**Trackless electric transfer cart, 5 t**

**Who and why**
- Workshops that move dies, castings and weldments between bays on plain concrete. Rails would block their aisles; forklifts can't carry the long pieces safely.
- One operator walks beside the cart.

**Load**
- 5,000 kg, centred within 150 mm of the deck's middle
- Footprint up to 2.7 x 1.7 m, on feet at least 200 mm square, each carrying up to 1.5 t
- Deck no higher than 750 mm, to suit the benches

**Room**
- Doorways 2.5 m wide, parking bay 3.4 m long, everything included
- Turns end for end in a 6 m aisle
- 40 mm clear of the floor, for debris
- Empty mass up to 2.7 t, for the workshop crane with its spreader

**Duty**
- 20 m/min; ramps of 3%
- 48 V and 3.6 kW of rated drive power, so that it shares spares with the plant's trucks
- Four hours' driving per charge; recharged within 12 hours from a 230 V, 16 A socket
- Indoors, 5 to 40 °C, with grinding dust and splashes

**Safety**
- Stops within 0.3 m from full speed, fully loaded
- Can be stopped by hand from either long side, and by itself before an obstacle at either end
- Stop function to EN ISO 13849-1, performance level d
- A dead cart can be towed

**Service**
- The energy store can be renewed with the cart on its wheels, with no part over 25 kg lifted by hand

**Making and cost**
- 60 a year
- Factory cost up to EUR 20,000
- The maker is a steel fabricator with a machine shop. Its cutting table takes 1,500 x 3,000 mm, and there is no money for permanent moulds or press dies.

---

**What reaches the floor**

I allow 2.4 t for the empty cart, so 7.4 t rolls. At 2% rolling resistance and a 3% ramp it needs 7,400 x 9.81 x 0.05 = 3.6 kN. The load may sit 150 mm off centre, and that decides the worst corner.

**Turning without steering gear**

A steered drive wheel needs its own motor, bearing and feedback. Two fixed wheels driven at different speeds steer with what already drives them, and that serves the price. Putting them at mid-length, with casters at both ends, would give the smallest turning circle, but on a rigid frame a hump could then lift the drive wheels. The 6 m aisle lets me put them at one end, 895 mm from the middle, with two casters at the other. The far corner sweeps √(2,395² + 1,000²) = 2,595 mm about the axle's middle, so the cart turns in 5.2 m.

The casters swivel at x -975, 1,268 apart, with 110 trail. With both wheels trailing sideways, close to the worst pose, one caster carries 5,000 x 0.559 x 0.705 + 1,200 x 0.587 = 2,670 kg. I design every corner for 2,800 kg, or 27.5 kN.

Starting a turn with the casters in line sets the motor torque, not the ramp. With the load 150 mm toward the casters, each carries 20.5 kN on average. On two separate 60 mm wheels I estimate a mean scrub radius of 17.6 mm; at a friction of 0.8 that is 288 N m, or 2.6 kN at the trail. Both casters, 1.87 m behind the axle, ask for 9.8 kN m of yaw. Drive wheels 1.69 m apart with 125 mm radius then need 725 N m each (650 with the load centred); their own tyres' scrub adds under 60. One 120 mm caster wheel would scrub at 30 mm or more and ask for over 1,200 N m.

The 3.6 kW splits into two 1.8 kW, 1,500 rpm motors. Through a 58:1 helical-bevel gearbox each gives 11.5 x 58 x 0.92 = 614 N m continuously, against 227 on the ramp. Limited to 66 A, it gives 900 N m, the gearbox's rating. The speed is 1,500/58 x π x 0.25 = 20.3 m/min.

**Wheels that drop out downward**

Each drive wheel sits between two 22212 spherical roller bearings, 105 mm either side, so the gearbox carries none of the wheel load. The 42CrMo4 axle sees 13.7 kN x 105 mm = 1.44 kN m; on the 58 mm left under the keyway that is 75 MPa. The hollow-shaft gearbox slides on the axle's 50 mm end, and a 230 mm arm with a rubber bush takes 3.9 kN of torque reaction. The motor lies lengthwise under the frame.

The bearing boxes seat in V's of 70 degrees. The faces carry the load, 12 kN each, and hold the box fore and aft; the M16 bolts keep it from falling out and clamp it against side push. Slotted shims set height and alignment, which a welded frame can't hold by itself. Boxes, wheel cores and swivel housings are sand-cast ductile iron: 60 carts a year pay for patterns, not dies. The tyres are bought polyurethane press-ons.

In the caster, 27.5 kN at 110 mm trail puts 3.0 kN m on the kingpin. Its two taper bearings stand 63 mm apart, so each takes up to 48 kN sideways, and the lower one the thrust as well. The swivel housing rises into the frame beam through a 150 mm hole, which saves 67 mm of deck height. Without that, and on 300 mm wheels, the deck would stand at 767.

**A deck on two boxes**

Two closed beams, 200 wide and 252 deep with the deck, run over the casters and beside the wheel boxes. With the whole load at mid-span and the casters trailing outward, the heavier beam sees 30.3 kN x 1.98 m / 4 = 15 kN m and about 20 MPa. Strength is easy here.

The 10 mm S235 deck spans at most 263 mm between ribs. A 14.7 kN foot, taken as a simply supported strip only 200 wide, gives 180 MPa; 8 mm plate would reach 281 and yield. The deck is two 1,500 x 2,000 halves, as the table is 1,500 wide. Channel, angle and flat bar are sawn, plates are laser cut (the thick caster pads by plasma), and the frame is welded upside down on its deck.

Skirts are flat 3 mm sheets on M8 screws. One hanger serves all twelve places; I size it for a boot pushing with 500 N at its lower screw.

**Getting the battery out**

Lithium would be lighter, but the mass limit has room for lead, which costs less to buy. Twenty-four sealed 2 V, 250 Ah cells hold 12 kWh and weigh 408 kg. A side drawer would need runners for all that and would take the place of the control cabinet or the charger. Instead the tray stays bolted between the beams and the 17 kg cells come up singly through a hatch. Two 9 mm lanes, filled with spacers afterwards, let them stand loose.

The hatch is S355 with ten 80 mm ribs. One rib alone under a 14.7 kN foot sees about 92 MPa. It weighs some 80 kg, so it has an M16 thread for an eye bolt. A sponge frame keeps water out of the well, and twelve 25 mm holes in each cross beam and end channel let hydrogen leave.

**Stopping**

Spring-applied 16 N m brakes on the motor tails give 14.8 kN at the floor. The rotors count as another 5 t or so, which leaves about 1.2 m/s²: 0.05 m of braking, plus 0.10 m if the chain takes 0.3 s.

A scanner at each end looks under the skirt, 90 mm above the floor, with a fixed 0.5 m field. Two stop channels run through scanners, stop buttons, charger and the pendant's or radio's stop. Direction relays bridge the scanner at the end the cart isn't driving toward, so it can back away from a wall. For towing, a hand lever latches each brake off; a switch beside that lever then holds the stop chain open. Only a rigid bar can then hold the cart back. Its 20 mm thick ring goes into a jaw under the deck's edge, 58 mm of UPN 100 welded to the deck and the end channel, and a 24 mm pin drops through deck, ring and jaw. Both ends have one, as the load may cover one hole but leaves 300 mm of the deck's length free. Pulling takes 3.6 kN on the ramp, and 2 x 2.6 kN more while both casters swing round. Starting a turn on the spot from the driven end would ask for most: with the drive tyres' scrub, 10.6 kN m / 0.575 m = 18 kN square to the cart. But the jaw's legs stop a 30 mm wide bar at 38 degrees, and there the cart rolls off at (3.6 + 5.2) / cos 38° = 11 kN. Forced farther round, the bar would pry the jaw open, so the cart must be rolled into its turns. At 20 kN the pin sees 144 MPa and the jaw 81 beyond its hole. The bar and its pins come with the cart.

The controls sit in a gasketed 2 mm cabinet on the near side, the charger behind a vented panel on the far side. Cables from the cabinet to the far side and to both ends pass through three steel ducts with rubber bushes, and none passes a wheel or swivel.

**Order of work**

Frame, then paint; wheel sets into the V's, gearmotors onto the axles; casters shimmed to the drive wheels' plane; empty tray, cabinet, charger, cables and skirts. The cells go in last, with the cart on its wheels.

**Against the brief**

- Payload, 150 mm offset, feet: met on an even floor in the pieces worked out above; tyres, swivel bearings and welds to be tested at 2,800 kg a corner.
- Footprint: met, deck 3,000 x 2,000. Height: 650 on the rigid casters; their rocking beam may add up to 100, to be worked out.
- Doorway: met, 2,226 with the lifting rings swung out. Bay: 3,000 without the bumpers, which may add 200 at each end; to be checked once the stopping distance is tested.
- Aisle: swept in 5.2 m without the bumpers; with 200 mm of them, and side edges that reach as far out as the rings, 2 x √(2,595² + 1,113²) = 5.65 m. With scrub and rolling of the drive tyres, starting the turn takes some 825 of 900 N m, on an estimated scrub radius; sweep and start are to be tested fully loaded before release. Floor clearance: met, 50 under bearing boxes and gearboxes.
- Empty mass: 2.4 t estimated without bumpers, side edges and rocking beam, for which 0.3 t is left; on four lifting rings of 1.5 t; to be weighed.
- Speed: met, 20.3 m/min. Ramp: met driving straight, 227 of 614 N m.
- 48 V and 3.6 kW: met.
- Four hours: met; even on the ramp throughout, 3.6 kN x 0.34 m/s / 0.77 plus 0.1 kW for the controls is 1.7 kW, and 1.7 kW x 4 h = 6.8 of 12 kWh.
- Recharge: 250 Ah x 1.15 / 30 A = 9.6 h plus the final taper; to be tested.
- Dust: missed by the motors, whose IP44 stops only grains over 1 mm; they must be changed for IP54 or better. Other dust sealing, splashes and temperature: to be tested.
- Stopping distance: 0.15 m worked out; to be tested.
- Stop buttons on both sides: met. Obstacles at both ends: met only for those that cross the plane 90 mm above the floor; lower or overhanging ones are missed. Before release each end needs a sprung bumper, from 50 mm above the floor up to the deck and slotted for the scanner's view and the towing bar, that stops the cart as that end's scanner does and yields by more than the 0.15 m of stopping. Performance level d: not shown; it has to be worked out from the stop chain's structure, failure rates, diagnostic coverage and common causes, then tested.
- Towing: to be tested; the levers free the brakes, and each end has a jaw for a rigid bar, worked out for 20 kN where 11 are needed within the bar's 38 degrees to either side; forced farther round, the bar would pry the jaw open. The jaw's welds, and the drag of gearboxes turned by their wheels, are still to be proved.
- Battery service: met, 17 kg cells; the hatch needs a hoist.
- Cost: not costed; materials, bought parts and shop hours must be added up against the EUR 20,000 before release. Lead cells, plain casters, stock sections and the shared hanger serve it.

Of three further weaknesses I accept only the second; the other two must be cured before release. All four corners are rigid, so an uneven floor can unload a wheel and put more than 2,800 kg on another. The casters must hang on a cross beam that rocks on a lengthwise pin; its height and the cart's stability on three points have to be worked out. There are no encoders, so the operator corrects any drift. The scanners guard the ends, not the long sides. These need pressure-sensitive edges in the stop chain, a switch that bridges them only while held, to drive clear of what they touch, and turns slow enough to stop within their give. None of these changes is in the model yet: it still has rigid casters and IP44 motors, and lacks the rocking beam, the bumpers, and the side edges with their switch and slower turns.

design.py (build123d, millimetres) builds the pieces and their assembly, and ends with product, the parts list, where each made piece names the folder of its shop programs. Its other words: bodies: what moves as one, the first standing still; joins: how the copies of a body hold; joints: a tree, each at 0 in the pose drawn; stops: copies that meet at the end of a range; couples: gears, screws, belts and cables; followers: pushed along until they touch; rolls: how it runs on the floor; cables: drawn only; order: each copy with the way it comes from, and how far; show: about six seconds of the product at work; along: threaded on before the wire is fixed; bends: pressed aside as the other moves; carries: the load of its use; yearly: how many are made in a year; spec: the ratings, loads, sizes and flows of such a product; drives: what moves each axis; tools: tool points with their payload; unit: two parts of one bought reducer or screw. Part 1 of 4:

FILE: design.py
"""Trackless electric transfer cart for 5 t: two driven wheels at +X, two swivel casters at -X, the cabinet toward -Y."""

from math import atan2, cos, degrees, radians, sin, tan

from build123d import *


X, Y, Z = Vector(1, 0, 0), Vector(0, 1, 0), Vector(0, 0, 1)
SIDES = (-1, 1)  # near and far, or left and right
UP, DOWN = (Align.CENTER, Align.CENTER, Align.MIN), (Align.CENTER, Align.CENTER, Align.MAX)
PITCH = {3: 0.5, 4: 0.7, 5: 0.8, 6: 1, 8: 1.25, 10: 1.5, 12: 1.75, 16: 2}  # ISO metric coarse
CLEAR = {3: 3.4, 4: 4.5, 5: 5.5, 6: 6.6, 8: 9, 10: 11, 12: 13.5, 16: 18}

# Deck and band
deck_l, deck_w, deck_t, deck_z = 3000, 2000, 10, 650
channel_h, channel_w, channel_t = 120, 55, 8  # UPN 120, with web and tapered flanges drawn at their mean wall
band_x, band_y = 1440, 988
under_z = deck_z - deck_t
band_z = under_z - channel_h
cope = [(channel_w + 1, 0), (channel_w + 1, 9), (20, 11), (channel_t, 23)]  # clear of the toe, taper and root radius of UPN 120, DIN 1026: from its back, from its outside

# Grid under the deck
rib_t, plate_t = 8, 12
beam_w, beam_z, flange_l = 200, 398, 2300
beam_backs = [258 + 407 * k for k in range(3)]  # the cross beams turn their backs to the hatch
stations = sorted(s * (back + channel_w / 2) for s in SIDES for back in beam_backs)
rib_ys = (-267, 0, 267)
air_d, air_rise, air_ys = 25, 28, [s * y for s in SIDES for y in (67, 133, 200, 334, 400, 467)]  # 59 cm2 at each end lets the battery's hydrogen out
duct_w, duct_h, duct_t, duct_l = 60, 40, 3, 600
duct_x, cross_duct_x = 880, 345
duct_z = band_z - duct_h / 2

# Wheels
wheel_d, wheel_w = 250, 120
band_d, core_d = 210, 200  # the steel band of a press-on tyre 250 x 200
core_fit = core_d + 0.25  # the band's grip then carries some 9000 N m
axle_z = wheel_d / 2
rim_bore, hub_d, wheel_web, dish_draft = 172, 112, 30, 3
drive_x, drive_y = 895, 845
seat_off = 105  # from the wheel's middle to each bearing
beam_out = drive_y - seat_off - plate_t / 2
beam_in, beam_y = beam_out - beam_w, beam_out - beam_w / 2

# Hatch over the battery
hatch_x, hatch_y, hatch_r, hatch_gap = 275, beam_in + rib_t / 2, 10, 2  # the opening
ledge_w, ledge_t = 12, 8  # it runs all round the well and carries the seal
well_x, well_y = beam_backs[0] - ledge_w, beam_in - ledge_w
hatch_seal, hatch_squeeze = 8, 2  # the hatch's 80 kg press the sponge down until the plate lies on steel
ledge_top = under_z - hatch_seal + hatch_squeeze
hatch_rib_h, hatch_ribs, hatch_pitch, rim_x = 80, 10, 114, well_x - 4
hatch_rib_l, hatch_rib_ys = 2 * (rim_x - rib_t), [(k - (hatch_ribs - 1) / 2) * hatch_pitch for k in range(hatch_ribs)]
rim_vent, rim_vent_drop, plug_l = (40, 20), 22, 16

# V seats
vee, seat_reach = 35, 103  # half the angle between the legs; from the axle to each leg
leg_w, leg_t, leg_l = 70, 15, 265
apex = seat_reach / sin(radians(vee))
leg_foot = seat_reach / tan(radians(vee))
bolt_off = 15  # down the leg from the point nearest the axle
window_l, window_h = 66, 62
shim_t = 2  # shims over the boxes and casters are made up so that the wheels stand square and in one plane
seat_hole, thick_washer_d, thick_washer_t = 22, 45, 6  # room for the boxes to be shimmed
web_w = 400
web_tab, web_tab_zs, web_tab_play = 50, (200, 440), 0.4  # the webs are tabbed into the box ends
seat_rib_w, seat_rib_t, seat_rib_at = 30, 8, 70

# Skirts, guards and lifting points
skirt_t, skirt_z, skirt_top = 3, 110, 519
gap_x, opening_z = 254, 425
left_opening, right_opening = (-1085, -738), (708, 1088)
guard_w, guard_t, guard_x = 50, 5, 1480
guard_y = band_y + guard_t
end_x = guard_x - guard_t
post_w, post_t, post_hole = 80, 8, 61
sill_t = 10
post_top = band_z - sill_t
hanger_w, hanger_t, hanger_l, hanger_hole, nut_hole = 40, 4, 390, 22, 10.5
screw_zs, corner_zs = (488, 168), (488, 140)
left_hangers, right_hangers = (-703, -277), (655,)
panel_hangers, end_hangers = (-225, 225), (-320, 320)
skirt_hole = 10
left_vent, right_vent, vent_z = -515, 448, 320
baffle_w, baffle_h, baffle_d, baffle_foot, baffle_t = 284, 290, 14, 18, 1.5
bolt_x, bolt_z, bolt_holes, bolt_throw = 615, 320, (24, 24), 14  # the spring bolt
lift_x, lift_z, saddle_h, ring_wire = 780, 568, 13, 12  # the rings lift the empty cart, under a spreader
ring_pad = (40, 30, 64)  # it sets the ring out past the deck's edge, so that a hook pulls in line
lift_out = ring_pad[1] + saddle_h
ring_raised, ring_ends = 132, (-26.6, 199.2)  # from hanging; it swings from the skirt to the deck's edge
tow_x, tow_hole = 1470, 25  # a 24 mm pin drops through the deck and the towing jaw
jaw_h, jaw_w, jaw_web, jaw_leg, jaw_l = 100, 50, 6, 8.5, 58  # UPN 100; it ends short of the deck's edge
lamp_z = 440
sensor_z, sensor_box, sensor_holes, scan_z = 145, (80, 60, 80), (56, 30), 90  # it scans under the skirt's edge

# Drive axle and its boxes
bearing_d, bearing_od, bearing_w = 60, 110, 28  # 22212
wheel_seat, collar_d, gear_seat = 65, 75, 50
bearing_fit, wheel_fit, gear_fit = bearing_d + 0.02, wheel_seat + 0.04, gear_seat - 0.01  # the axle's seats: m6, p6, h6
seal_od, seal_w, seal_wall = 100, 10, 3
box_w, box_r, box_draft = 56, 75, 1
box_pad = (-30, 45)  # the machined foot, along the leg
cap_t, cap_circle, cap_bolts, relief_at = 8, 131, 6, 35
cap_room = 0.15  # beside the located bearing, so that the blind cap always seats on its flange
cap_thread, seat_thread, nipple_thread = 18, 30, 10
nipple_angle = -40  # a grease gun reaches it from under the skirt
bearing_in, bearing_out = seat_off - bearing_w / 2, seat_off + bearing_w / 2
sleeve_l = bearing_in - wheel_w / 2
hollow_l = 180
hollow_from = bearing_out + sleeve_l
hollow_mid = hollow_from + hollow_l / 2
axle_lock, king_lock, tab_depth = (80, 1.5, 8), (70, 1.25, 6), 2.5  # KM12 and KM10 with MB washers: nut, washer's thickness, tab's width
axle_nose, axle_tail = bearing_out + 13, -(hollow_from + hollow_l - 2)
axle_keys = [(18, 11, 100, 7, wheel_seat, 0), (14, 9, 140, 5.5, gear_seat, -hollow_mid)]  # DIN 6885 A: b, h, l, depth, shaft, middle
hub_keyway = wheel_seat / 2 + 4.4
washer_t, end_thread = 10, 36

# Gearmotor
gear_ratio, gear_w, gear_circle = 58, 170, 112
gear_y = drive_y - hollow_mid
motor_up, motor_back = 45, 205  # its axis above the axle; its flange behind it
motor_d, motor_l, motor_flange, motor_circle, motor_spigot, motor_shaft = 170, 270, 12, 165, 130, 24  # IEC 90 B5
brake_l, brake_circle, brake_plug = 50, 112, 108  # the plug's face from the axis
lever_z, lever_l, lever_swing = -36, 300, 10  # the hand release ends just behind the skirt
switch_x, switch_lug, switch_lug_t, switch_l, switch_travel = 110, -10, 6, 56, 3  # the switch that watches the lever; at rest its plunger is pressed so far in
lever_d = 10
switch_tip = lever_z + lever_d / 2
cowl_lap, cowl_l, cowl_t, fan_gap = 20, 122, 1.5, 20
cowl_gap, cowl_lug_w, cowl_angles = 6, 12, (60, 120)  # the cowl stands off on four lugs, so that the fan's air leaves along the motor's frame
cowl_d = motor_d + 2 * cowl_gap
arm_l, bush_d, bush_l = 230, 40, 40

# Casters
swivel_x, trail = -975, 110
twin_w, twin_web, twin_gap = 60, 20, 7  # two wheels that turn apart roll round the kingpin instead of scrubbing
cheek_t, cheek_front, cheek_back, fork_z = 15, 0, 195, 72
cheek_in = twin_w + 1.5 * twin_gap + 0.5
cheek_out = cheek_in + cheek_t
nose_x, nose_angle, nose_r = -70, 65, 12
crown_z, crown_t = 300, 30  # from here up
pad_size, pad_t, pad_hole = (280, 330), 25, 150
pad_z = beam_z - pad_t
top_plate, top_plate_t, top_plate_holes = (250, 300), 20, (200, 250)  # the bolts stand clear of the beam and its welds
plate_z = pad_z - shim_t
low_race, high_race = (70, 110, 25, 350), (50, 80, 20, 416)  # 32014 and 32010: bore, outside, width, height
taper_angle = 16
housing_z, housing_top, lid_t, lid_circle, lid_thread = 335, 458, 3, 104, 14
king_ring_d, king_seat, king_head, grease_z = 90, 72, 12, 388
take_up = 2  # under the upper cone, so that the locknut sets the bearings
high_fit, low_fit, crown_fit = high_race[0] - 0.01, low_race[0] + 0.025, king_seat + 0.08  # the kingpin's seats: g6, m6, s6
cup_fit, ball_fit = 0.04, 0.015  # how tight the outer rings sit in their bores
pin_d, caster_od, caster_bw = 40, 80, 18  # 6208, of clearance C3 for its tight seat
pin_fit, pin_hole = pin_d - 0.02, pin_d + 0.25  # g6; the cheeks' bores leave room for the pull of the welds
keeper_w, keeper_l, keeper_holes, keeper_bite = 34, 84, 54, 6
keeper_x = trail + pin_d / 2 - keeper_bite + keeper_w / 2

# Battery
cell_x, cell_y, cell_h, cell_gap, rows, per_row = 125, 171, 300, 2, 4, 6
pole_y, pole_h, link_t, link_play = 55, 10, 3, 4
tray_z, tray_t, tray_h, tray_end_t, shelf_w = 60, 5, 330, 6, 80
block_x, block_y = rows * (cell_x + cell_gap) / 2, per_row * (cell_y + cell_gap) / 2
packer_t, packer_z, packer_h = 10, 210, 260  # foam takes up the cells' swelling; new cells don't squeeze it
lane_w, spacer_t = 9, 8  # two lanes cross the block, so that the cells go in loose; spacers fill them afterwards
spacer_w, spacer_h, spacer_ear, spacer_x, spacer_ys = 230, 296, (40, 27), 127, (-390, -130, 130, 390)
tray_x, tray_y = (block + lane_w / 2 + packer_t for block in (block_x, block_y))
cell_top = tray_z + tray_t + cell_h
tray_bolts, tray_bolt_y = (-210, -70, 70, 210), 575
tray_slot, tray_washer_t = 4, 2.5  # slots across the cart take up how far the welded beams stand apart
cover_x, cover_y, cover_h, cover_t = well_x - 3, 516, 28, 3
slit_x, slit_y, slit_w = 120, -340, 13  # the two leads come up through the cover
connector_x, connector_size, connector_lap, connector_holes = -315, (56, 80, 25), 26, [(0, 40), (0, 66)]

# Cabinet
cab_w, cab_z, cab_top, cab_d, cab_t = 500, 227, 514, 250, 2
roof_y = 50  # where the roof meets the front's top flange
cab_y = beam_out + cab_d
door_w, door_z, door_top, door_gap, door_d = 228, 253, 501, 2, 30
door_mid = (door_z + door_top) / 2
gasket_t, gasket_squeeze, gasket_size, stop_window = 10, 2.5, (461, 251), (444, 234)
stop_depth = door_d + gasket_t - gasket_squeeze
lip_w, lip_l = 12, stop_window[1] - 2
stiffener_w, stiffener_l, stiffener_z = 20, 214, 290
drains, drain_d = [(s * 120, 24) for s in SIDES], 6  # ahead of the gasket
pivot_in, pivot_back, dog_d, boss_d, door_lift = 10, 11, 5.5, 14, 1
pivot_x = door_gap / 2 + door_w - pivot_in
door_swing = round(2 * degrees(atan2(pivot_in + door_gap, pivot_back)), 1)
button_hole = 22.3
lock_cut, lock_flats = (22.5, 20.2), 19.8  # the usual double-D cut-out of quarter-turn locks keeps the body from turning
socket_at, selector_at, cap_z = (-168, 416), (-117, 423), 322
lock_at, stop_at, meter_at, meter_cut = (42, 422), (146, 426), (146, 368), (46, 26)
stop_travel, cam_t, cam_w, cam_l, cam_land, cam_bevel = 4, 5, 40, 84, 1, 20
bracket_t, bracket_w, bracket_bolts, bracket_y = 4, 484, (-150, -50, 50, 150), 680
charger_at, charger_holes, charger_t, charger_w = 255, (320, 130), 6, 380

isolator_at, isolator_d, isolator_l, isolator_holes, far_stop_at, inlet_at = (-140, 455), 54, 72, (58, 58), (140, 440), (0, 420)  # on the charger panel
back_box, back_box_t, back_box_holes, back_box_thread = (80, 120, 82), 3, (64, 104), 12  # behind the mains inlet and behind the far stop
entry_depth, inlet_entries, stop_entries = 60, (-14, 14), (0,)  # glands in their undersides
frame_earth, panel_earth = (-130, 360), (-140, 370)  # bare round each screw

# Inside the cabinet, places as (x, z), the aerial's as (x, y)
gland_z = 257
gland_xs = {name: 44 * (k - 4.5) for k, name in enumerate(("minus", "far motor", "left end", "near motor", "far brake", "near brake", "plus", "charger", "interlock", "right end"))}
big_glands = ("minus", "far motor", "near motor", "plus")
small_glands = [name for name in gland_xs if name not in big_glands]
aerial_at = (176, -790)
mount_w, mount_z, mount_top, mount_t, mount_off = 440, 272, 498, 4, 12
mount_y = beam_out + mount_off + mount_t
mount_screws = [(x, z) for x in (-208, 208) for z in (292, 486)]
controllers, controller_holes = {"far": (-172, 405), "near": (-78, 405)}, (72, 134)
contactors, contactor_holes, contactor_studs = [(82, 322), (8, 322)], [(-29, 0), (29, 0)], [(6, 14), (6, -14)]
branch_at, branch_holes = (134, 330), [(0, -27), (0, 27)]
rail_at, strip_at, rail_l, rail_hole = (140, 426), (-115, 301), 156, 28  # the holes lie so far from the ends
relay_at, relay_rail_l, relay_rail_hole, relay_w, relay_h, relay_d = (184, 340), 64, 12, 22.5, 72, 64
terminals, terminal_w, terminal_h, terminal_d, clamp_pitch, end_stop_w = 40, 3.5, 55, 36, 18, 6
plc_x, safety_x, receiver_x, converter_x = 99, 147, 171, 200
board_at, board_w, board_h, board_t, board_off, board_holes = (15, 426), 88, 136, 1.6, 12, (78, 126)
sockets = {"supply": (-34, 44), "stop": (-34, 22), "control": (-34, -22), "contactor": (34, 42), "near brake": (34, 14), "far brake": (34, -14), "lamps": (34, -42)}


def at(origin, x_dir=X, z_dir=Z):
    return Location(Plane(origin, x_dir, z_dir))


def grid(w, h):
    return [(i * w / 2, j * h / 2) for i in SIDES for j in SIDES]


def circle(d, count, start=0):
    return [(d / 2 * cos(radians(start + 360 * k / count)), d / 2 * sin(radians(start + 360 * k / count))) for k in range(count)]


def moved(points, by):
    return [(x + by[0], y + by[1]) for x, y in points]


def outline(points, plane=Plane.XY):
    """A sketch through corners (x, y) or (x, y, radius)."""
    with BuildSketch(plane) as sketch:
        with BuildLine():
            Polyline(*[p[:2] for p in points], close=True)
        make_face()
        for x, y, radius in (p for p in points if len(p) == 3):
            fillet(sketch.vertices().sort_by_distance((x, y, 0))[0], radius)
    return sketch.sketch


def chamfered(profile):
    """Corners (diameter, z) or (diameter, z, chamfer) as points (radius, z)."""
    corners, points = [Vector(p[0] / 2, p[1]) for p in profile], []
    for k, (corner, given) in enumerate(zip(corners, profile)):
        ends = [corner + (corners[j % len(corners)] - corner).normalized() * given[2] for j in (k - 1, k + 1)] if len(given) == 3 else [corner]
        points += [(round(p.X, 4), round(p.Y, 4)) for p in ends]
    return points


def section(profile):
    """The half section of a round piece about Z."""
    return outline(chamfered(profile), Plane.XZ)


def ring(bore, outside, length, edge=0.5):
    return [(bore, 0, edge), (outside, 0, edge), (outside, length, edge), (bore, length, edge)]


def folded(points, t, r, plane=Plane.XY):
    """The section of a sheet whose one face runs through the points; the metal lies to the left, the bends have the inner radius r."""
    path = [Vector(*p) for p in points]
    ways = [(b - a).normalized() for a, b in zip(path, path[1:])]
    lefts = [Vector(-w.Y, w.X) for w in ways]
    face, back = [points[0]], [tuple(path[0] + lefts[0] * t)[:2]]
    for p, a, b, u, v in zip(path[1:], lefts, lefts[1:], ways, ways[1:]):
        inward = u.cross(v).Z > 0
        q = p + (a + b) * (t / (1 + a.dot(b)))
        face.append((p.X, p.Y, r + t if inward else r))
        back.append((q.X, q.Y, r if inward else r + t))
    return outline(face + [points[-1], tuple(path[-1] + lefts[-1] * t)[:2]] + back[::-1], plane)


def tapped(d, depth, pitch=None):
    """A blind thread with its core hole, at the current places."""
    pitch = pitch or PITCH[d]
    Hole(d / 2, depth)
    Hole(round(d - pitch, 1) / 2, depth + 3 * pitch)


def channel_section(plane):
    h, w, t = channel_h / 2, channel_w, channel_t
    return outline([(-h, 0), (h, 0), (h, w), (h - t, w), (h - t, t), (t - h, t), (t - h, w), (-h, w)], plane)


def angle_section(w, t):
    return outline([(0, 0), (w, 0), (w, t), (t, t), (t, w), (0, w)])


def tongue(face):
    """The corners of a rib's coped end that reaches into a channel whose back lies at face, from below to above."""
    return [(face - back, band_z + off) for back, off in cope] + [(face - back, under_z - off) for back, off in cope[::-1]]


def on_leg(along, off, side=1):
    """A point about the axle: along the leg from the inner apex, off its seat face."""
    a = radians(vee)
    return (side * (along * sin(a) + off * cos(a)), apex - along * cos(a) + off * sin(a))


# ---- Frame


def make_deck_plate():  # two halves, butt welded from both sides and ground flush, as the laser's table is 1500 wide
    half = [(hatch_x, hatch_y, hatch_r), (0, hatch_y), (0, deck_w / 2), (deck_l / 2, deck_w / 2, 3)]
    with BuildPart() as deck:
        extrude(outline([(p[0], -p[1], *p[2:]) for p in half] + half[::-1]), deck_t, dir=Z)
        with Locations((tow_x, 0)):
            Hole(tow_hole / 2)
    return deck.part


def make_hatch():
    """It lies flush on the two middle cross beams; an M16 eye bolt, ISO 3266, takes the place of the plug to lift it."""
    with BuildPart() as hatch:
        with BuildSketch():
            RectangleRounded(2 * (hatch_x - hatch_gap), 2 * (hatch_y - hatch_gap), hatch_r - hatch_gap)
        extrude(amount=deck_t)
        Hole(8)
    return hatch.part


def make_hatch_rib():
    with BuildPart() as rib:
        Box(hatch_rib_l, rib_t, hatch_rib_h, align=DOWN)
    return rib.part


def make_hatch_rim():
    """It spreads the ribs' load along the cross beam; its slots let the hydrogen out from between them."""
    with BuildPart() as rim:
        with BuildSketch():
            with Locations((0, -hatch_rib_h / 2)):
                Rectangle((hatch_ribs - 1) * hatch_pitch + rib_t, hatch_rib_h)
            with Locations((0, -rim_vent_drop)), GridLocations(hatch_pitch, 0, hatch_ribs - 1, 1):
                SlotOverall(*rim_vent, mode=Mode.SUBTRACT)
        extrude(amount=rib_t / 2, both=True)
    return rim.part


def ledge(length):
    with BuildPart() as bar:
        Box(length, ledge_w, ledge_t, align=DOWN)
    return bar.part


def make_side_ledge():
    return ledge(2 * beam_in)


def make_end_ledge():
    return ledge(2 * well_x)


def make_hatch_seal():  # as sold, before the hatch presses it
    w, length = 2 * well_x + ledge_w, 2 * well_y + ledge_w
    with BuildPart() as seal:
        with BuildSketch():
            Rectangle(w + hatch_seal, length + hatch_seal)
            Rectangle(w - hatch_seal, length - hatch_seal, mode=Mode.SUBTRACT)
        extrude(amount=hatch_seal)
    return seal.part


def make_hatch_plug():  # ISO 4026 M16; its top lies on z = 0
    with BuildPart() as plug:
        revolve(section([(0, 0), (16, 0, 0.6), (16, -plug_l, 2), (0, -plug_l)]), Axis.Z)
        extrude(hexagon(8), -6.4, mode=Mode.SUBTRACT)
    return plug.part


air_holes = [at((-air_rise, 0, y), X, -Y) for y in air_ys]


def channel(half, mitred=False, vented=False):
    with BuildPart() as beam:
        extrude(channel_section(Plane.XY), half, both=True)
        if mitred:
            for s in SIDES:
                split(bisect_by=Plane((0, 0, s * half), z_dir=(0, 1, s)), keep=Keep.BOTTOM)
        if vented:
            with Locations(*air_holes):
                Hole(air_d / 2, channel_t)
    return beam.part


def make_side_channel():
    return channel(band_x, mitred=True)


def make_end_channel():  # its vents lie under the deck's overhang
    return channel(band_y, mitred=True, vented=True)


def make_cross_beam():
    return channel(beam_in, vented=True)


def make_beam_web():
    half = [(flange_l / 2, beam_z + plate_t), *tongue(band_x)]
    with BuildPart() as web:
        extrude(outline(half + [(-x, z) for x, z in half[::-1]]), rib_t / 2, both=True)
    return web.part


flange_taps = [(x, tray_bolt_y - beam_y, 12) for x in tray_bolts] + [(x, bracket_y - beam_y, 8) for x in bracket_bolts]


def make_beam_flange():
    with BuildPart() as flange:
        with BuildSketch():
            Rectangle(flange_l, beam_w)
            with Locations((swivel_x, 0)):
                Circle(pad_hole / 2, mode=Mode.SUBTRACT)
        extrude(amount=plate_t / 2, both=True)
        for x, y, d in flange_taps:
            with Locations((x, y)):
                Hole(d / 2)
    return flange.part


def make_diaphragm():
    with BuildPart() as plate:
        with BuildSketch() as sketch:
            Rectangle(beam_w - 2 * rib_t, under_z - beam_z - plate_t)
            chamfer(sketch.vertices(), 15)  # clears the long welds
            Circle(35, mode=Mode.SUBTRACT)
        extrude(amount=rib_t / 2, both=True)
    return plate.part


def make_deck_rib():
    with BuildPart() as rib:
        extrude(outline([(0, band_z), *tongue(beam_backs[1] - beam_backs[0]), (0, under_z)]), rib_t / 2, both=True)
    return rib.part


def make_outrigger():
    with BuildPart() as rib:
        extrude(outline([(beam_out, band_z), *tongue(band_y), (beam_out, under_z)]), rib_t / 2, both=True)
    return rib.part


def make_wheel_box_end():
    front = band_y - 2
    with BuildPart() as plate:
        extrude(outline([(beam_out, skirt_z, 5), (front, skirt_z, 5), (front, band_z), *tongue(band_y), (beam_out, under_z)]), plate_t / 2, both=True)
        with Locations(*[(drive_y + t * seat_off, z) for t in SIDES for z in web_tab_zs]):
            Box(plate_t + web_tab_play, web_tab + web_tab_play, plate_t, mode=Mode.SUBTRACT)
    return plate.part


def make_wheel_web():
    low, bolt = skirt_z - axle_z, leg_foot + bolt_off
    a, b, top = bolt - window_l / 2, bolt + window_l / 2, leg_t + window_h
    foot = (apex + leg_t * sin(radians(vee)) - low) / cos(radians(vee))
    half = [on_leg(a, leg_t), (*on_leg(a, top), 6), (*on_leg(b, top), 6), on_leg(b, leg_t), on_leg(foot, leg_t), (web_w / 2, low), (web_w / 2, band_z - axle_z)]
    with BuildPart() as web:
        extrude(outline([(0, apex + leg_t / sin(radians(vee))), *half, *[(-p[0], *p[1:]) for p in half[::-1]]]), plate_t / 2, both=True)
        with Locations(*[(s * (web_w + plate_t) / 2, z - axle_z) for s in SIDES for z in web_tab_zs]):
            Box(plate_t, web_tab, plate_t)
    return web.part


def make_seat_leg():
    with BuildPart() as leg:
        extrude(outline([(0, 0), (leg_l, 0), (leg_l, leg_t), (-leg_t / tan(radians(vee)), leg_t)]), leg_w / 2, both=True)
        with Locations(at((leg_foot + bolt_off, leg_t, 0), X, Y)):
            Hole(seat_hole / 2)
    return leg.part


def make_seat_shim():  # it slides up the leg, past the slackened bolt
    high, low = (along - bolt_off for along in box_pad)
    with BuildPart() as shim:
        with BuildSketch():
            with Locations((0, (high + low) / 2)):
                RectangleRounded(box_w, low - high, 3)
            with Locations((0, high)):
                SlotCenterToCenter(-2 * high, CLEAR[16], rotation=90, mode=Mode.SUBTRACT)
        extrude(amount=shim_t)
    return shim.part


seat_rib_l = (web_w / 2 - on_leg(seat_rib_at, leg_t)[0]) / sin(radians(vee))
seat_rib_cuts = (90 - 2 * vee, 90 - vee)  # on the leg, on the box end


def make_seat_rib():
    low, high = (seat_rib_t / 2 * tan(radians(a)) for a in seat_rib_cuts)
    with BuildPart() as rib:
        extrude(outline([(-low, -seat_rib_t / 2), (seat_rib_l - high, -seat_rib_t / 2), (seat_rib_l + high, seat_rib_t / 2), (low, seat_rib_t / 2)]), seat_rib_w / 2, both=True)
    return rib.part


def make_caster_pad():
    with BuildPart() as pad:
        with BuildSketch():
            RectangleRounded(*pad_size, 20)
            Circle(pad_hole / 2, mode=Mode.SUBTRACT)
        extrude(amount=pad_t)
        with Locations(*grid(*top_plate_holes)):
            Hole(8)
    return pad.part


def make_torque_lug():
    top = beam_z - axle_z - arm_l
    with BuildPart() as lug:
        extrude(outline([(-60, top), (-25, -30, 20), (25, -30, 20), (60, top)]), plate_t / 2, both=True)
        with BuildSketch():  # the slot follows the shimmed axle
            SlotCenterToCenter(6, 16.5, rotation=90)
        extrude(amount=plate_t, both=True, mode=Mode.SUBTRACT)
    return lug.part


def make_ring_pad():
    with BuildPart() as pad:
        Box(*ring_pad)
    return pad.part


def make_towing_jaw():
    """Its legs stand against the deck's underside; the bar's ring goes in between."""
    y, inner, floor = jaw_h / 2, jaw_h / 2 - jaw_leg, jaw_web - jaw_w
    with BuildPart() as jaw:
        extrude(outline([(-y, -jaw_w), (y, -jaw_w), (y, 0), (inner, 0), (inner, floor), (-inner, floor), (-inner, 0), (-y, 0)], Plane.YZ.offset(band_x)), jaw_l, dir=X)
        with Locations((tow_x, 0)):
            Hole(tow_hole / 2)
    return jaw.part


def make_sill():
    inner, ear = end_x - post_w, guard_x - guard_w
    half = [(guard_x, guard_y, 2), (ear, guard_y), (ear, band_y), (inner, band_y)]
    with BuildPart() as sill:
        extrude(outline(half + [(p[0], -p[1], *p[2:]) for p in half[::-1]]), sill_t, dir=Z)
    return sill.part


post_taps = [(p, way) for z in corner_zs for p, way in (((post_hole, 0, z), Y), ((0, post_hole, z), X))]
hanger_nuts = [at((hanger_hole, hanger_t, z - band_z), Z, Y) for z in screw_zs]


def make_corner_post():
    with BuildPart() as post:
        extrude(Pos(0, 0, skirt_z) * angle_section(post_w, post_t), post_top - skirt_z, dir=Z)
        with Locations(*[at(p, Z, -way) for p, way in post_taps]):
            Hole(4, post_t)
    return post.part


def make_corner_guard():
    with BuildPart() as guard:
        extrude(angle_section(guard_w, guard_t), post_top - skirt_z, dir=Z)
    return guard.part


def make_skirt_hanger():
    with BuildPart() as hanger:
        extrude(angle_section(hanger_w, hanger_t), hanger_l, dir=-Z)
        with Locations(*hanger_nuts):
            Hole(nut_hole / 2, hanger_t)
    return hanger.part


def make_cable_duct():
    with BuildPart() as duct:
        with BuildSketch():
            RectangleRounded(duct_w, duct_h, 2 * duct_t)
            RectangleRounded(duct_w - 2 * duct_t, duct_h - 2 * duct_t, duct_t, mode=Mode.SUBTRACT)
        extrude(amount=duct_l / 2, both=True)
    return duct.part


# ---- Skirts

corner_x, corner_y = end_x - post_hole, band_y - post_hole
left_screws = [(-corner_x, z) for z in corner_zs] + [(x, z) for x in left_hangers for z in screw_zs]
right_screws = [(corner_x, z) for z in corner_zs] + [(x, z) for x in right_hangers for z in screw_zs]
panel_screws = [(x, z) for x in panel_hangers for z in screw_zs]
end_screws = [(s * corner_y, z) for s in SIDES for z in corner_zs] + [(y, z - sill_t) for y in end_hangers for z in screw_zs]
bolt_screws = moved(grid(*bolt_holes), (bolt_x, bolt_z))
sensor_screws, isolator_screws = moved(grid(*sensor_holes), (0, sensor_z)), moved(grid(*isolator_holes), isolator_at)
back_box_screws = [p for place in (inlet_at, far_stop_at) for p in moved(grid(*back_box_holes), place)]


def vent():
    """A chevron over a crescent, round an oval ring that two straight bridges and a curved one hold."""
    slope, tip, bridge = radians(52), Vector(133, -14), 5
    up, inward = Vector(-cos(slope), sin(slope)), Vector(-sin(slope), -cos(slope))
    peak = tip + up * (tip.X / cos(slope))
    heel, foot = tip + inward * 42, tip + inward * (42 + bridge)
    roof = lambda p: p + up * (p.X / cos(slope))
    chevron = outline([(0, peak.Y, 62), (-tip.X, tip.Y), (-heel.X, heel.Y), (0, roof(heel).Y - 24), (heel.X, heel.Y), (tip.X, tip.Y)])
    below = outline([(0, roof(foot).Y - 24), (-foot.X, foot.Y), (-foot.X, -200), (foot.X, -200), (foot.X, foot.Y)])
    with BuildLine() as curl:
        ThreePointArc((-42, -36), (30, -96), (96, -62))
    with BuildSketch() as sketch:
        with Locations((0, -25)):
            Ellipse(94, 112)
        add(below, mode=Mode.INTERSECT)
        SlotArc(curl.edge(), bridge, mode=Mode.SUBTRACT)
        add(chevron)
        Ellipse(54, 67, mode=Mode.SUBTRACT)
        Ellipse(23, 33)
    return sketch.sketch


def side_skirt(side, opening, vent_x, screws, small=()):
    x0, x1 = sorted((side * gap_x, side * (guard_x - guard_w - 1)))
    a, b = opening
    with BuildPart() as skirt:
        extrude(outline([(x0, skirt_z, 2), (a, skirt_z, 2), (a, opening_z, 8), (b, opening_z, 8), (b, skirt_z, 2), (x1, skirt_z, 2), (x1, skirt_top, 2), (x0, skirt_top, 2)]), skirt_t / 2, both=True)
        extrude(Pos(vent_x, vent_z) * vent(), skirt_t, both=True, mode=Mode.SUBTRACT)
        with Locations(*screws):
            Hole(skirt_hole / 2)
        for point in small:
            with Locations(point):
                Hole(CLEAR[4] / 2)
    return skirt.part


def make_left_skirt():
    return side_skirt(-1, left_opening, left_vent, left_screws)


def make_right_skirt():
    return side_skirt(1, right_opening, right_vent, right_screws, bolt_screws)


def make_far_right_skirt():
    return side_skirt(1, right_opening, right_vent, right_screws)


def make_vent_baffle():
    """The black splash plate behind a vent; air passes round its open sides."""
    y, tip = baffle_h / 2, baffle_h / 2 + baffle_foot
    with BuildPart() as baffle:
        extrude(folded([(-tip, 0), (-y, 0), (-y, baffle_d), (y, baffle_d), (y, 0), (tip, 0)], baffle_t, baffle_t, Plane.YZ), baffle_w / 2, both=True)
    return baffle.part


def make_end_skirt():
    with BuildPart() as skirt:
        with BuildSketch():
            with Locations((0, (skirt_z + post_top - 1) / 2)):
                RectangleRounded(2 * (guard_y - guard_w - 1), post_top - 1 - skirt_z, 2)
        extrude(amount=skirt_t / 2, both=True)
        with Locations(*end_screws):
            Hole(skirt_hole / 2)
        with Locations((0, lamp_z)):
            Hole(button_hole / 2)
        with Locations(*sensor_screws):
            Hole(CLEAR[6] / 2)
    return skirt.part


def make_charger_panel():
    with BuildPart() as panel:
        with BuildSketch():
            with Locations((0, (skirt_z + skirt_top) / 2)):
                RectangleRounded(2 * gap_x - 4, skirt_top - skirt_z, 2)
            with Locations((0, charger_at)), GridLocations(120, 24, 3, 6):
                SlotOverall(100, 8, mode=Mode.SUBTRACT)
        extrude(amount=skirt_t / 2, both=True)
        for places, d in ((panel_screws, skirt_hole), ([inlet_at], 25.5), ([panel_earth], CLEAR[6]), ([far_stop_at], button_hole), ([isolator_at], isolator_d + 0.5),
                          (isolator_screws + back_box_screws, CLEAR[4])):
            with Locations(*places):
                Hole(d / 2)
    return panel.part


# ---- Drive


def wheel_core(bore, width, web_t):
    """Rim, web and hub, with the hub's bore given from +z to -z; the rim's chamfers lead the tyre on."""
    w, web = width / 2, web_t / 2
    lean = (w - web) * tan(radians(dish_draft))
    face = [(hub_d / 2, w), (hub_d / 2 + lean, web, 6), (rim_bore / 2 - lean, web, 6), (rim_bore / 2, w), (core_fit / 2 - 1, w), (core_fit / 2, w - 1)]
    inside = chamfered([(hub_d, w), *bore, (hub_d, -w)])[1:-1]
    return outline(inside + [(p[0], -p[1], *p[2:]) for p in face] + face[::-1], Plane.XZ)


drive_bore = [(wheel_seat, wheel_w / 2, 1), (wheel_seat, -wheel_w / 2, 1)]
caster_step = twin_w / 2 - caster_bw
caster_seat = caster_od - ball_fit
caster_bore = [(caster_seat, twin_w / 2, 1), (caster_seat, caster_step), (72, caster_step), (72, -caster_step), (caster_seat, -caster_step), (caster_seat, -twin_w / 2, 1)]


def make_drive_wheel_core():
    with BuildPart() as core:
        revolve(wheel_core(drive_bore, wheel_w, wheel_web), Axis.Z)
        Box(hub_keyway, axle_keys[0][0], wheel_w, align=(Align.MIN, Align.CENTER, Align.CENTER), mode=Mode.SUBTRACT)
    return core.part


def make_caster_wheel_core():
    with BuildPart() as core:
        revolve(wheel_core(caster_bore, twin_w, twin_web), Axis.Z)
    return core.part


def make_tread(width):
    with BuildPart() as tread:
        revolve(section([(band_d, -width / 2), (wheel_d, -width / 2, 4), (wheel_d, width / 2, 4), (band_d, width / 2)]), Axis.Z)
    return tread.part


def make_tyre_band(width):  # its bore is 200 as sold, and is drawn stretched over the core but for the last 0.09
    bore = core_fit - 0.09
    with BuildPart() as band:
        revolve(section([(bore, -width / 2, 1), (band_d, -width / 2), (band_d, width / 2), (bore, width / 2, 1)]), Axis.Z)
    return band.part


# M60 x 2 for the locknut
axle_relief = (bearing_d - 3, bearing_out - 2, bearing_out + 2)
axle_profile = [(0, axle_nose), (bearing_d, axle_nose, 1.5), (bearing_d, axle_relief[2]), (axle_relief[0], axle_relief[2]), (axle_relief[0], axle_relief[1]),
                (bearing_fit, axle_relief[1]), (bearing_fit, wheel_w / 2 - 1), (wheel_fit, wheel_w / 2 - 1, 1), (wheel_fit, -wheel_w / 2),
                (collar_d, -wheel_w / 2, 0.5), (collar_d, -bearing_in, 1), (bearing_fit, -bearing_in), (bearing_fit, 1 - hollow_from, 1),
                (gear_fit, 1 - hollow_from), (gear_fit, axle_tail, 1), (0, axle_tail)]


def tab_slot(d, tab, start, end):
    """The slot for a washer's tab, from under the bearing out through the thread: its ends' centres, width and depth."""
    return (d / 2, 0, start - 3), (d / 2, 0, end + tab), tab + 1, tab_depth + 0.5


def slot_sketch(a, b, width, depth):
    with BuildSketch(Plane((a[0] - depth, 0, (a[2] + b[2]) / 2), Z, X)) as sketch:
        SlotCenterToCenter(b[2] - a[2], width)
    return sketch.sketch


axle_slot = tab_slot(bearing_d, axle_lock[2], bearing_out, axle_nose)


def make_axle():
    with BuildPart() as axle:
        revolve(section(axle_profile), Axis.Z)
        for b, h, length, depth, d, middle in axle_keys:
            with BuildSketch(Plane((d / 2 - depth, 0, middle), Z, X)):
                SlotOverall(length, b)
            extrude(amount=h, mode=Mode.SUBTRACT)
        extrude(slot_sketch(*axle_slot), 5, dir=X, mode=Mode.SUBTRACT)
        with Locations(at((0, 0, axle_tail), X, -Z)):
            tapped(16, end_thread)
    return axle.part


sleeve_profile = ring(bearing_d + 0.06, collar_d, sleeve_l, 0.8)
washer_profile = ring(17, 68, washer_t, 1)


def make_seal_sleeve():
    with BuildPart() as sleeve:
        revolve(section(sleeve_profile), Axis.Z)
    return sleeve.part


def make_end_washer():
    with BuildPart() as washer:
        revolve(section(washer_profile), Axis.Z)
    return washer.part


box_bore = [(bearing_od, box_w / 2, 1), (bearing_od, -bearing_w / 2), (seal_od, -bearing_w / 2, 0.5), (seal_od, seal_wall - box_w / 2), (80, seal_wall - box_w / 2), (80, -box_w / 2)]
box_top = Vector(on_leg(leg_foot + box_pad[0], -shim_t)).length
box_feet = [at((*on_leg(leg_foot + bolt_off, -shim_t, s), 0), Z, (s * cos(radians(vee)), sin(radians(vee)), 0)) for s in SIDES]
nipple_way = Vector(*circle(2, 1, nipple_angle)[0])
box_nipple = at(nipple_way * (box_r - 2), Z, nipple_way)


def box_outline():
    """An arch between the two feet, and flanks down to the round belly."""
    high, low = (Vector(on_leg(leg_foot + along, -shim_t)) for along in box_pad)
    turn = atan2(low.Y, low.X) - atan2((low.length**2 - box_r**2) ** 0.5, box_r)
    belly = Vector(box_r * cos(turn), box_r * sin(turn))
    left = lambda p: Vector(-p.X, p.Y)
    with BuildSketch() as sketch:
        with BuildLine():
            Polyline(belly, low, high)
            ThreePointArc(high, (0, box_top), left(high))
            Polyline(left(high), left(low), left(belly))
            ThreePointArc(left(belly), (0, -box_r), belly)
        make_face()
    return sketch.sketch


def make_bearing_box():
    with BuildPart() as box:
        extrude(box_outline(), box_w / 2, both=True)
        revolve(section([(140, box_w / 2), *box_bore, (140, -box_w / 2), (0, -box_w), (0, box_w)]), Axis.Z, mode=Mode.SUBTRACT)
        with Locations((0, 0, box_w / 2)), Locations(*circle(cap_circle, cap_bolts)):
            tapped(8, cap_thread)
        with Locations(*box_feet):
            tapped(16, seat_thread)
        with Locations(box_nipple * Pos(0, 0, 4)):  # grease to the groove in the bearing's outer ring
            Hole(9, 4)
            Hole(5, 4 + nipple_thread)
            Hole(4.5, box_r - bearing_od / 2 + 4)
    return box.part


spigot_d, spigot_l = bearing_od - 0.05, (box_w - bearing_w) / 2
blind_cap_profile = [(0, cap_t), (2 * box_r, cap_t, 2), (2 * box_r, 0, 0.5), (spigot_d, 0), (spigot_d, cap_room - spigot_l, 0.8), (seal_od - 2, cap_room - spigot_l, 0.5), (seal_od - 2, 0), (0, 0)]
seal_cap_profile = [(80, cap_t, 0.5), (2 * box_r, cap_t, 2), (2 * box_r, 0, 0.5), (spigot_d, 0), (spigot_d, 0.5 - spigot_l, 0.8), (seal_od, 0.5 - spigot_l, 0.8), (seal_od, seal_w / 2), (80, seal_w / 2)]


def make_blind_cap():
    with BuildPart() as cap:
        revolve(section(blind_cap_profile), Axis.Z)
        with Locations(*circle(cap_circle, cap_bolts)):
            Hole(CLEAR[8] / 2)
        with Locations((0, -relief_at)):
            Hole(5)
    return cap.part


def make_seal_cap():
    with BuildPart() as cap:
        revolve(section(seal_cap_profile), Axis.Z)
        with Locations(*circle(cap_circle, cap_bolts)):
            Hole(CLEAR[8] / 2)
    return cap.part


def make_torque_arm():
    eye = 36
    lean = atan2(box_r - eye, (arm_l**2 - (box_r - eye) ** 2) ** 0.5)
    low, high = (box_r * cos(lean), box_r * sin(lean)), (eye * cos(lean), arm_l + eye * sin(lean))
    with BuildPart() as arm:
        with BuildSketch():
            with BuildLine():
                Line(low, high)
                ThreePointArc(high, (0, arm_l + eye), (-high[0], high[1]))
                Line((-high[0], high[1]), (-low[0], low[1]))
                ThreePointArc((-low[0], low[1]), (0, -box_r), low)
            make_face()
            Circle(38, mode=Mode.SUBTRACT)
        extrude(amount=plate_t / 2, both=True)
        with Locations(*circle(gear_circle, 4, 45)):
            Hole(CLEAR[12] / 2)
        with Locations((0, arm_l)):
            Hole(bush_d / 2)
    return arm.part


# ---- Casters

keeper_screws = [(keeper_x + 3, axle_z + s * keeper_holes / 2) for s in SIDES]
nose_y = cheek_out - (cheek_front - nose_x) / tan(radians(nose_angle))


def make_fork_cheek():
    with BuildPart() as cheek:
        extrude(outline([(cheek_front, fork_z), (cheek_back, fork_z, 20), (cheek_back, crown_z), (cheek_front, crown_z)]), cheek_t / 2, both=True)
        with Locations((trail, axle_z)):
            Hole(pin_hole / 2)
        with Locations(*keeper_screws):
            Hole(4)
    return cheek.part


def make_fork_nose():
    end_x = cheek_front - rib_t * cos(radians(nose_angle))
    end_y = nose_y + (end_x - nose_x) / tan(radians(nose_angle))
    with BuildPart() as nose:
        extrude(folded([(end_x, end_y), (nose_x, nose_y), (nose_x, -nose_y), (end_x, -end_y)], rib_t, nose_r), crown_z - fork_z, dir=Z)
    return nose.part


def make_fork_crown():
    half = [(nose_x, nose_y, 20), (cheek_front, cheek_out), (cheek_back, cheek_out, 3)]
    with BuildPart() as crown:
        extrude(outline(half + [(p[0], -p[1], *p[2:]) for p in half[::-1]]), crown_t, dir=Z)
        Hole(king_seat / 2)
    return crown.part


crown_top = crown_z + crown_t
low_top, high_top = low_race[3] + low_race[2], high_race[3] + high_race[2]
king_foot, king_top = crown_z - king_head, high_top + 16
king_relief = (high_race[0] - 2.5, high_top - 2, high_top + 2)
kingpin_profile = [(0, king_top), (high_race[0], king_top, 1.2), (high_race[0], king_relief[2]), (king_relief[0], king_relief[2]), (king_relief[0], king_relief[1]),
                   (high_fit, king_relief[1]), (high_fit, high_race[3] - take_up), (58, high_race[3] - take_up, 0.5), (58, low_top + 1), (low_fit, low_top + 1, 1),
                   (low_fit, crown_top - 1), (crown_fit, crown_top - 1, 0.5), (crown_fit, crown_z), (88, crown_z, 0.5), (88, king_foot, 1), (0, king_foot)]
king_slot = tab_slot(high_race[0], king_lock[2], high_top, king_top)
king_ring_profile = ring(low_race[0] + 0.08, king_ring_d, low_race[3] - crown_top, 0.8)


def make_kingpin():
    with BuildPart() as pin:
        revolve(section(kingpin_profile), Axis.Z)
        extrude(slot_sketch(*king_slot), 5, dir=X, mode=Mode.SUBTRACT)
        with Locations(at((0, 0, king_foot), X, -Z)):  # grease way to the room between the bearings
            Hole(5, nipple_thread)
            Hole(4.5, grease_z + 4 - king_foot)
        with Locations(at((30, 0, grease_z), Z, X)):
            Hole(2.5, 30)
    return pin.part


def make_kingpin_ring():
    with BuildPart() as spacer:
        revolve(section(king_ring_profile), Axis.Z)
    return spacer.part


high_seat, low_seat = high_race[1] - cup_fit, low_race[1] - cup_fit
housing_bore = [(high_seat, housing_top, 1), (high_seat, high_race[3]), (73, high_race[3]), (73, low_top + 14), (101, low_top), (low_seat, low_top), (low_seat, housing_z, 1)]
housing_skin = [(142, housing_z, 1), (142, plate_z), (pad_hole - 0.4, plate_z), (pad_hole - 0.4, pad_z + 12, 1), (134, pad_z + 12), (128, housing_top)]


def make_swivel_housing():
    with BuildPart() as housing:
        with BuildSketch(Plane.XY.offset(plate_z)):
            RectangleRounded(*top_plate, 25)
            Circle(70, mode=Mode.SUBTRACT)
        extrude(amount=-top_plate_t)
        revolve(section(housing_bore + housing_skin), Axis.Z)
        with Locations(*grid(*top_plate_holes)):
            Hole(CLEAR[16] / 2)
        with Locations((0, 0, housing_top)), Locations(*circle(lid_circle, 4, 45)):
            tapped(6, lid_thread)
    return housing.part


def make_caster_shim():
    with BuildPart() as shim:
        with BuildSketch():
            RectangleRounded(*top_plate, 25)
            Circle(pad_hole / 2 + 1, mode=Mode.SUBTRACT)
        extrude(amount=shim_t)
        with Locations(*grid(*top_plate_holes)):
            Hole(CLEAR[16] / 2)
    return shim.part


def make_swivel_lid():
    with BuildPart() as lid:
        Cylinder(63, lid_t, align=UP)
        with Locations(*circle(lid_circle, 4, 45)):
            Hole(CLEAR[6] / 2)
    return lid.part


pin_profile = [(0, cheek_out + rib_t + 8), (pin_fit, cheek_out + rib_t + 8, 1.5), (pin_fit, -cheek_out - 2, 1.5), (0, -cheek_out - 2)]
inner_spacer_profile = ring(pin_d + 0.3, 50, 2 * caster_step)
outer_spacer_profile = ring(pin_d + 0.3, 50, twin_gap)


def make_wheel_pin():
    with BuildPart() as pin:
        revolve(section(pin_profile), Axis.Z)
        with Locations((pin_d / 2 - keeper_bite, 0, cheek_out - 0.1)):  # the keeper's slot
            Box(keeper_bite, pin_d, rib_t + 0.3, align=(Align.MIN, Align.CENTER, Align.MIN), mode=Mode.SUBTRACT)
    return pin.part


def make_inner_spacer():
    with BuildPart() as spacer:
        revolve(section(inner_spacer_profile), Axis.Z)
    return spacer.part


def make_outer_spacer():
    with BuildPart() as spacer:
        revolve(section(outer_spacer_profile), Axis.Z)
    return spacer.part


def make_keeper_plate():
    with BuildPart() as keeper:
        with BuildSketch():
            with Locations((keeper_x + 0.1, axle_z)):
                RectangleRounded(keeper_w, keeper_l, 4)
        extrude(amount=rib_t)
        with Locations(*keeper_screws):
            Hole(CLEAR[8] / 2)
    return keeper.part


# ---- Battery tray

row_xs, cell_ys = (sorted(s * (lane_w / 2 + (k + 0.5) * (size + cell_gap)) for s in SIDES for k in range(count // 2)) for size, count in ((cell_x, rows), (cell_y, per_row)))
shelf_screws = moved(connector_holes, (connector_x, 0))


def make_battery_tray():
    """Its left wall ends in a shelf for the connector."""
    x = tray_x + tray_t
    with BuildPart() as tray:
        extrude(folded([(-x - shelf_w, tray_h), (-x, tray_h), (-x, 0), (x, 0), (x, tray_h)], tray_t, tray_t, Plane.XZ), tray_y, both=True)
        with GridLocations(tray_x, tray_y * 1.5, 2, 2):  # drains
            Hole(6)
        with Locations(*shelf_screws):
            Hole(2.5)
    return tray.part


def make_tray_end():
    with BuildPart() as end:
        extrude(folded([(tray_bolt_y + 28, beam_z), (tray_y, beam_z), (tray_y, tray_z - 6)], tray_end_t, 8, Plane.YZ), tray_x + tray_t + 8, both=True)
        with BuildSketch(Plane.XY.offset(beam_z)), Locations(*[(x, tray_bolt_y) for x in tray_bolts]):
            SlotCenterToCenter(tray_slot, CLEAR[12], rotation=90)
        extrude(amount=-tray_end_t, mode=Mode.SUBTRACT)
    return end.part


def packer(length):
    """A pad of closed-cell foam that lines the tray."""
    with BuildPart() as pad:
        Box(length, packer_h, packer_t, align=UP)
    return pad.part


def make_side_packer():
    return packer(2 * (tray_y - packer_t) - 10)


def make_end_packer():
    return packer(2 * (tray_x - packer_t) - 10)


def make_cell_spacer():
    """It slides into a lane once the cells stand, and is hooked out by its ear before they are lifted; thinner sheet is taken for a fuller block."""
    ear, top = spacer_ear[0] / 2, spacer_h + spacer_ear[1]
    half = [(spacer_w / 2, 0, 15), (spacer_w / 2, spacer_h, 5), (ear, spacer_h, 5), (ear, top, 8)]
    with BuildPart() as spacer:
        extrude(outline(half + [(-p[0], *p[1:]) for p in half[::-1]]), spacer_t / 2, both=True)
        with Locations((0, top - 15)):
            Hole(7)
    return spacer.part


link_span = cell_y + cell_gap - 2 * pole_y


def link_sketch(span=link_span):
    with BuildSketch() as sketch:
        SlotCenterToCenter(span + link_play, 26)
        with GridLocations(span, 0, 2, 1):
            SlotCenterToCenter(link_play, CLEAR[8], mode=Mode.SUBTRACT)
    return sketch.sketch


def make_cell_link():
    with BuildPart() as link:
        extrude(link_sketch(), link_t)
    return link.part


def make_lane_link():
    """It bridges the lane in the middle of a row."""
    with BuildPart() as link:
        extrude(link_sketch(link_span + lane_w), link_t)
    return link.part

def make_pole_cover():
    """It stands on the outer cells and keeps tools off the poles; each valve has a hole over it."""
    with BuildPart() as cover:
        extrude(folded([(cover_x, 0), (cover_x, cover_h), (-cover_x, cover_h), (-cover_x, 0)], cover_t, cover_t, Plane.XZ), cover_y, both=True)
        with Locations(*[(x, y) for x in row_xs for y in cell_ys]):
            Hole(5)
        with BuildSketch(), Locations(*[(s * slit_x, -cover_y) for s in SIDES]):
            SlotCenterToCenter(2 * (cover_y + slit_y), slit_w, rotation=90)
        extrude(amount=cover_h, mode=Mode.SUBTRACT)
    return cover.part


# ---- Cabinet: x and z as on the cart, y from its face toward its back

pivots = [(s * pivot_x, pivot_back) for s in SIDES]


def make_cabinet_front():
    """Face, floor and top flange."""
    depth = cab_d - cab_t
    with BuildPart() as front:
        extrude(folded([(roof_y, cab_top), (0, cab_top), (0, cab_z), (depth, cab_z)], cab_t, cab_t, Plane.YZ), cab_w / 2 - cab_t, both=True)
        with BuildSketch(Plane.XZ):
            with Locations((0, door_mid)):
                RectangleRounded(2 * door_w + 3 * door_gap, door_top - door_z + 2 * door_gap, door_gap)
        extrude(amount=-cab_t, mode=Mode.SUBTRACT)
        with Locations((0, 0, cab_top)), Locations(*pivots):
            Hole(CLEAR[8] / 2, cab_top - cab_z)
        with Locations((aerial_at[0], cab_y + aerial_at[1], cab_z + cab_t)):
            Hole(8.25, cab_t)
        with Locations((0, 0, cab_z + cab_t)), Locations(*drains):
            Hole(drain_d / 2, cab_t)
        with BuildSketch(Plane.XY.offset(cab_z)):  # clears the bends of the back
            with Locations(*[(s * (cab_w / 2 - cab_t), depth) for s in SIDES]):
                Rectangle(3, 3, rotation=45)
        extrude(amount=cab_top - cab_z, mode=Mode.SUBTRACT)
    return front.part


def make_cabinet_roof():
    x, y = cab_w / 2 - cab_t, cab_d - cab_t
    with BuildPart() as roof:
        extrude(outline([(-x, roof_y), (x, roof_y), (x, y, cab_t), (-x, y, cab_t)]), cab_t, dir=Z)
    return roof.part


def make_cabinet_back():
    """Back and sides."""
    x = cab_w / 2
    with BuildPart() as back:
        extrude(folded([(x, 0), (x, cab_d), (-x, cab_d), (-x, 0)], cab_t, cab_t, Plane.XY.offset(cab_z)), cab_top - cab_z, dir=Z)
        for places, d in (([(gland_xs[name], gland_z) for name in big_glands], 25.5), ([(gland_xs[name], gland_z) for name in small_glands], 16.5), (mount_screws, 8.7)):
            with Locations(*[at((x, cab_d, z), X, Y) for x, z in places]):
                Hole(d / 2, cab_t)
    return back.part


def make_door_stop():
    """A bulkhead behind the doors, welded all round; it carries the gasket."""
    with BuildPart() as stop:
        with BuildSketch():
            with Locations((0, (cab_z + cab_top) / 2)):
                Rectangle(cab_w - 2 * cab_t, cab_top - cab_z - 2 * cab_t)
            with Locations((0, door_mid)):
                Rectangle(*stop_window, mode=Mode.SUBTRACT)
        extrude(amount=-cab_t)
    return stop.part


def make_door_gasket():
    with BuildPart() as gasket:
        with BuildSketch():
            RectangleRounded(*gasket_size, 2)
            Rectangle(*stop_window, mode=Mode.SUBTRACT)
        extrude(amount=gasket_t)
    return gasket.part


def door(side, buttons, window=None, lock=None):
    """A pan whose four edges press into the gasket. Its corners are welded shut and dressed; those welds aren't drawn"""
    left, right = sorted((side * door_gap / 2, side * (door_gap / 2 + door_w)))
    middle, bend, door_h = (left + right) / 2, 2 * cab_t, door_top - door_z
    ear = door_d - bend - 1
    with BuildPart() as leaf:
        extrude(folded([(door_d, door_top), (0, door_top), (0, door_z), (door_d, door_z)], cab_t, cab_t, Plane.YZ.offset(middle)), door_w / 2 - bend, both=True)
        extrude(folded([(left, door_d), (left, 0), (right, 0), (right, door_d)], cab_t, cab_t, Plane.XY.offset(door_mid)), door_h / 2 - bend, both=True)
        with Locations((middle, door_d - ear / 2, door_mid)):  # the flanges run on into the corners
            with Locations(*[(0, 0, s * (door_h - cab_t) / 2) for s in SIDES]):
                Box(door_w, ear, cab_t)
            with Locations(*[(s * (door_w - cab_t) / 2, 0, 0) for s in SIDES]):
                Box(cab_t, ear, door_h - bend - 1.2)
        with Locations((side * pivot_x, pivot_back, door_top)):
            Hole(dog_d / 2 + 0.25, door_top - door_z)
        with BuildSketch(Plane.XZ):
            if lock:
                with Locations(lock):
                    Circle(lock_cut[0] / 2)
                    Rectangle(lock_cut[1], 2 * lock_cut[0], mode=Mode.INTERSECT)
            with Locations(*buttons):
                Circle(button_hole / 2)
            if window:
                with Locations(window):
                    Rectangle(*meter_cut)
        extrude(amount=-cab_t, mode=Mode.SUBTRACT)
    return leaf.part


def make_left_door():
    return door(-1, (socket_at, selector_at))


def make_right_door():
    return door(1, (stop_at,), meter_at, lock_at)


def make_door_stiffener():  # a closed tube keeps the door from twisting off the gasket
    with BuildPart() as tube:
        with BuildSketch():
            RectangleRounded(stiffener_w, stiffener_w, 2 * cab_t)
            RectangleRounded(stiffener_w - 2 * cab_t, stiffener_w - 2 * cab_t, cab_t, mode=Mode.SUBTRACT)
        extrude(amount=stiffener_l / 2, both=True)
    return tube.part


def make_door_lip():  # the right door shuts on its gasket and so holds the left one
    x, back = -door_gap / 2 - 2 * cab_t, stop_depth + cab_t
    with BuildPart() as lip:
        extrude(folded([(lip_w, back), (x, back), (x, 10)], cab_t, cab_t), lip_l / 2, both=True)
    return lip.part


def make_lip_gasket():
    with BuildPart() as gasket:
        Box(lip_w + door_gap / 2, stop_window[1], gasket_t, align=UP)
    return gasket.part


boss_l, top_boss_l = door_z - cab_z - cab_t, cab_top - cab_t - door_top - door_lift


def boss(length):
    """It takes a pivot screw. With the lower screw drawn back, an open door swings out at its foot and drops off the upper one."""
    with BuildPart() as piece:
        Cylinder(boss_d / 2, length, align=UP)
        Hole(4)
    return piece.part


def make_hinge_boss():
    return boss(boss_l)


def make_top_boss():
    return boss(top_boss_l)
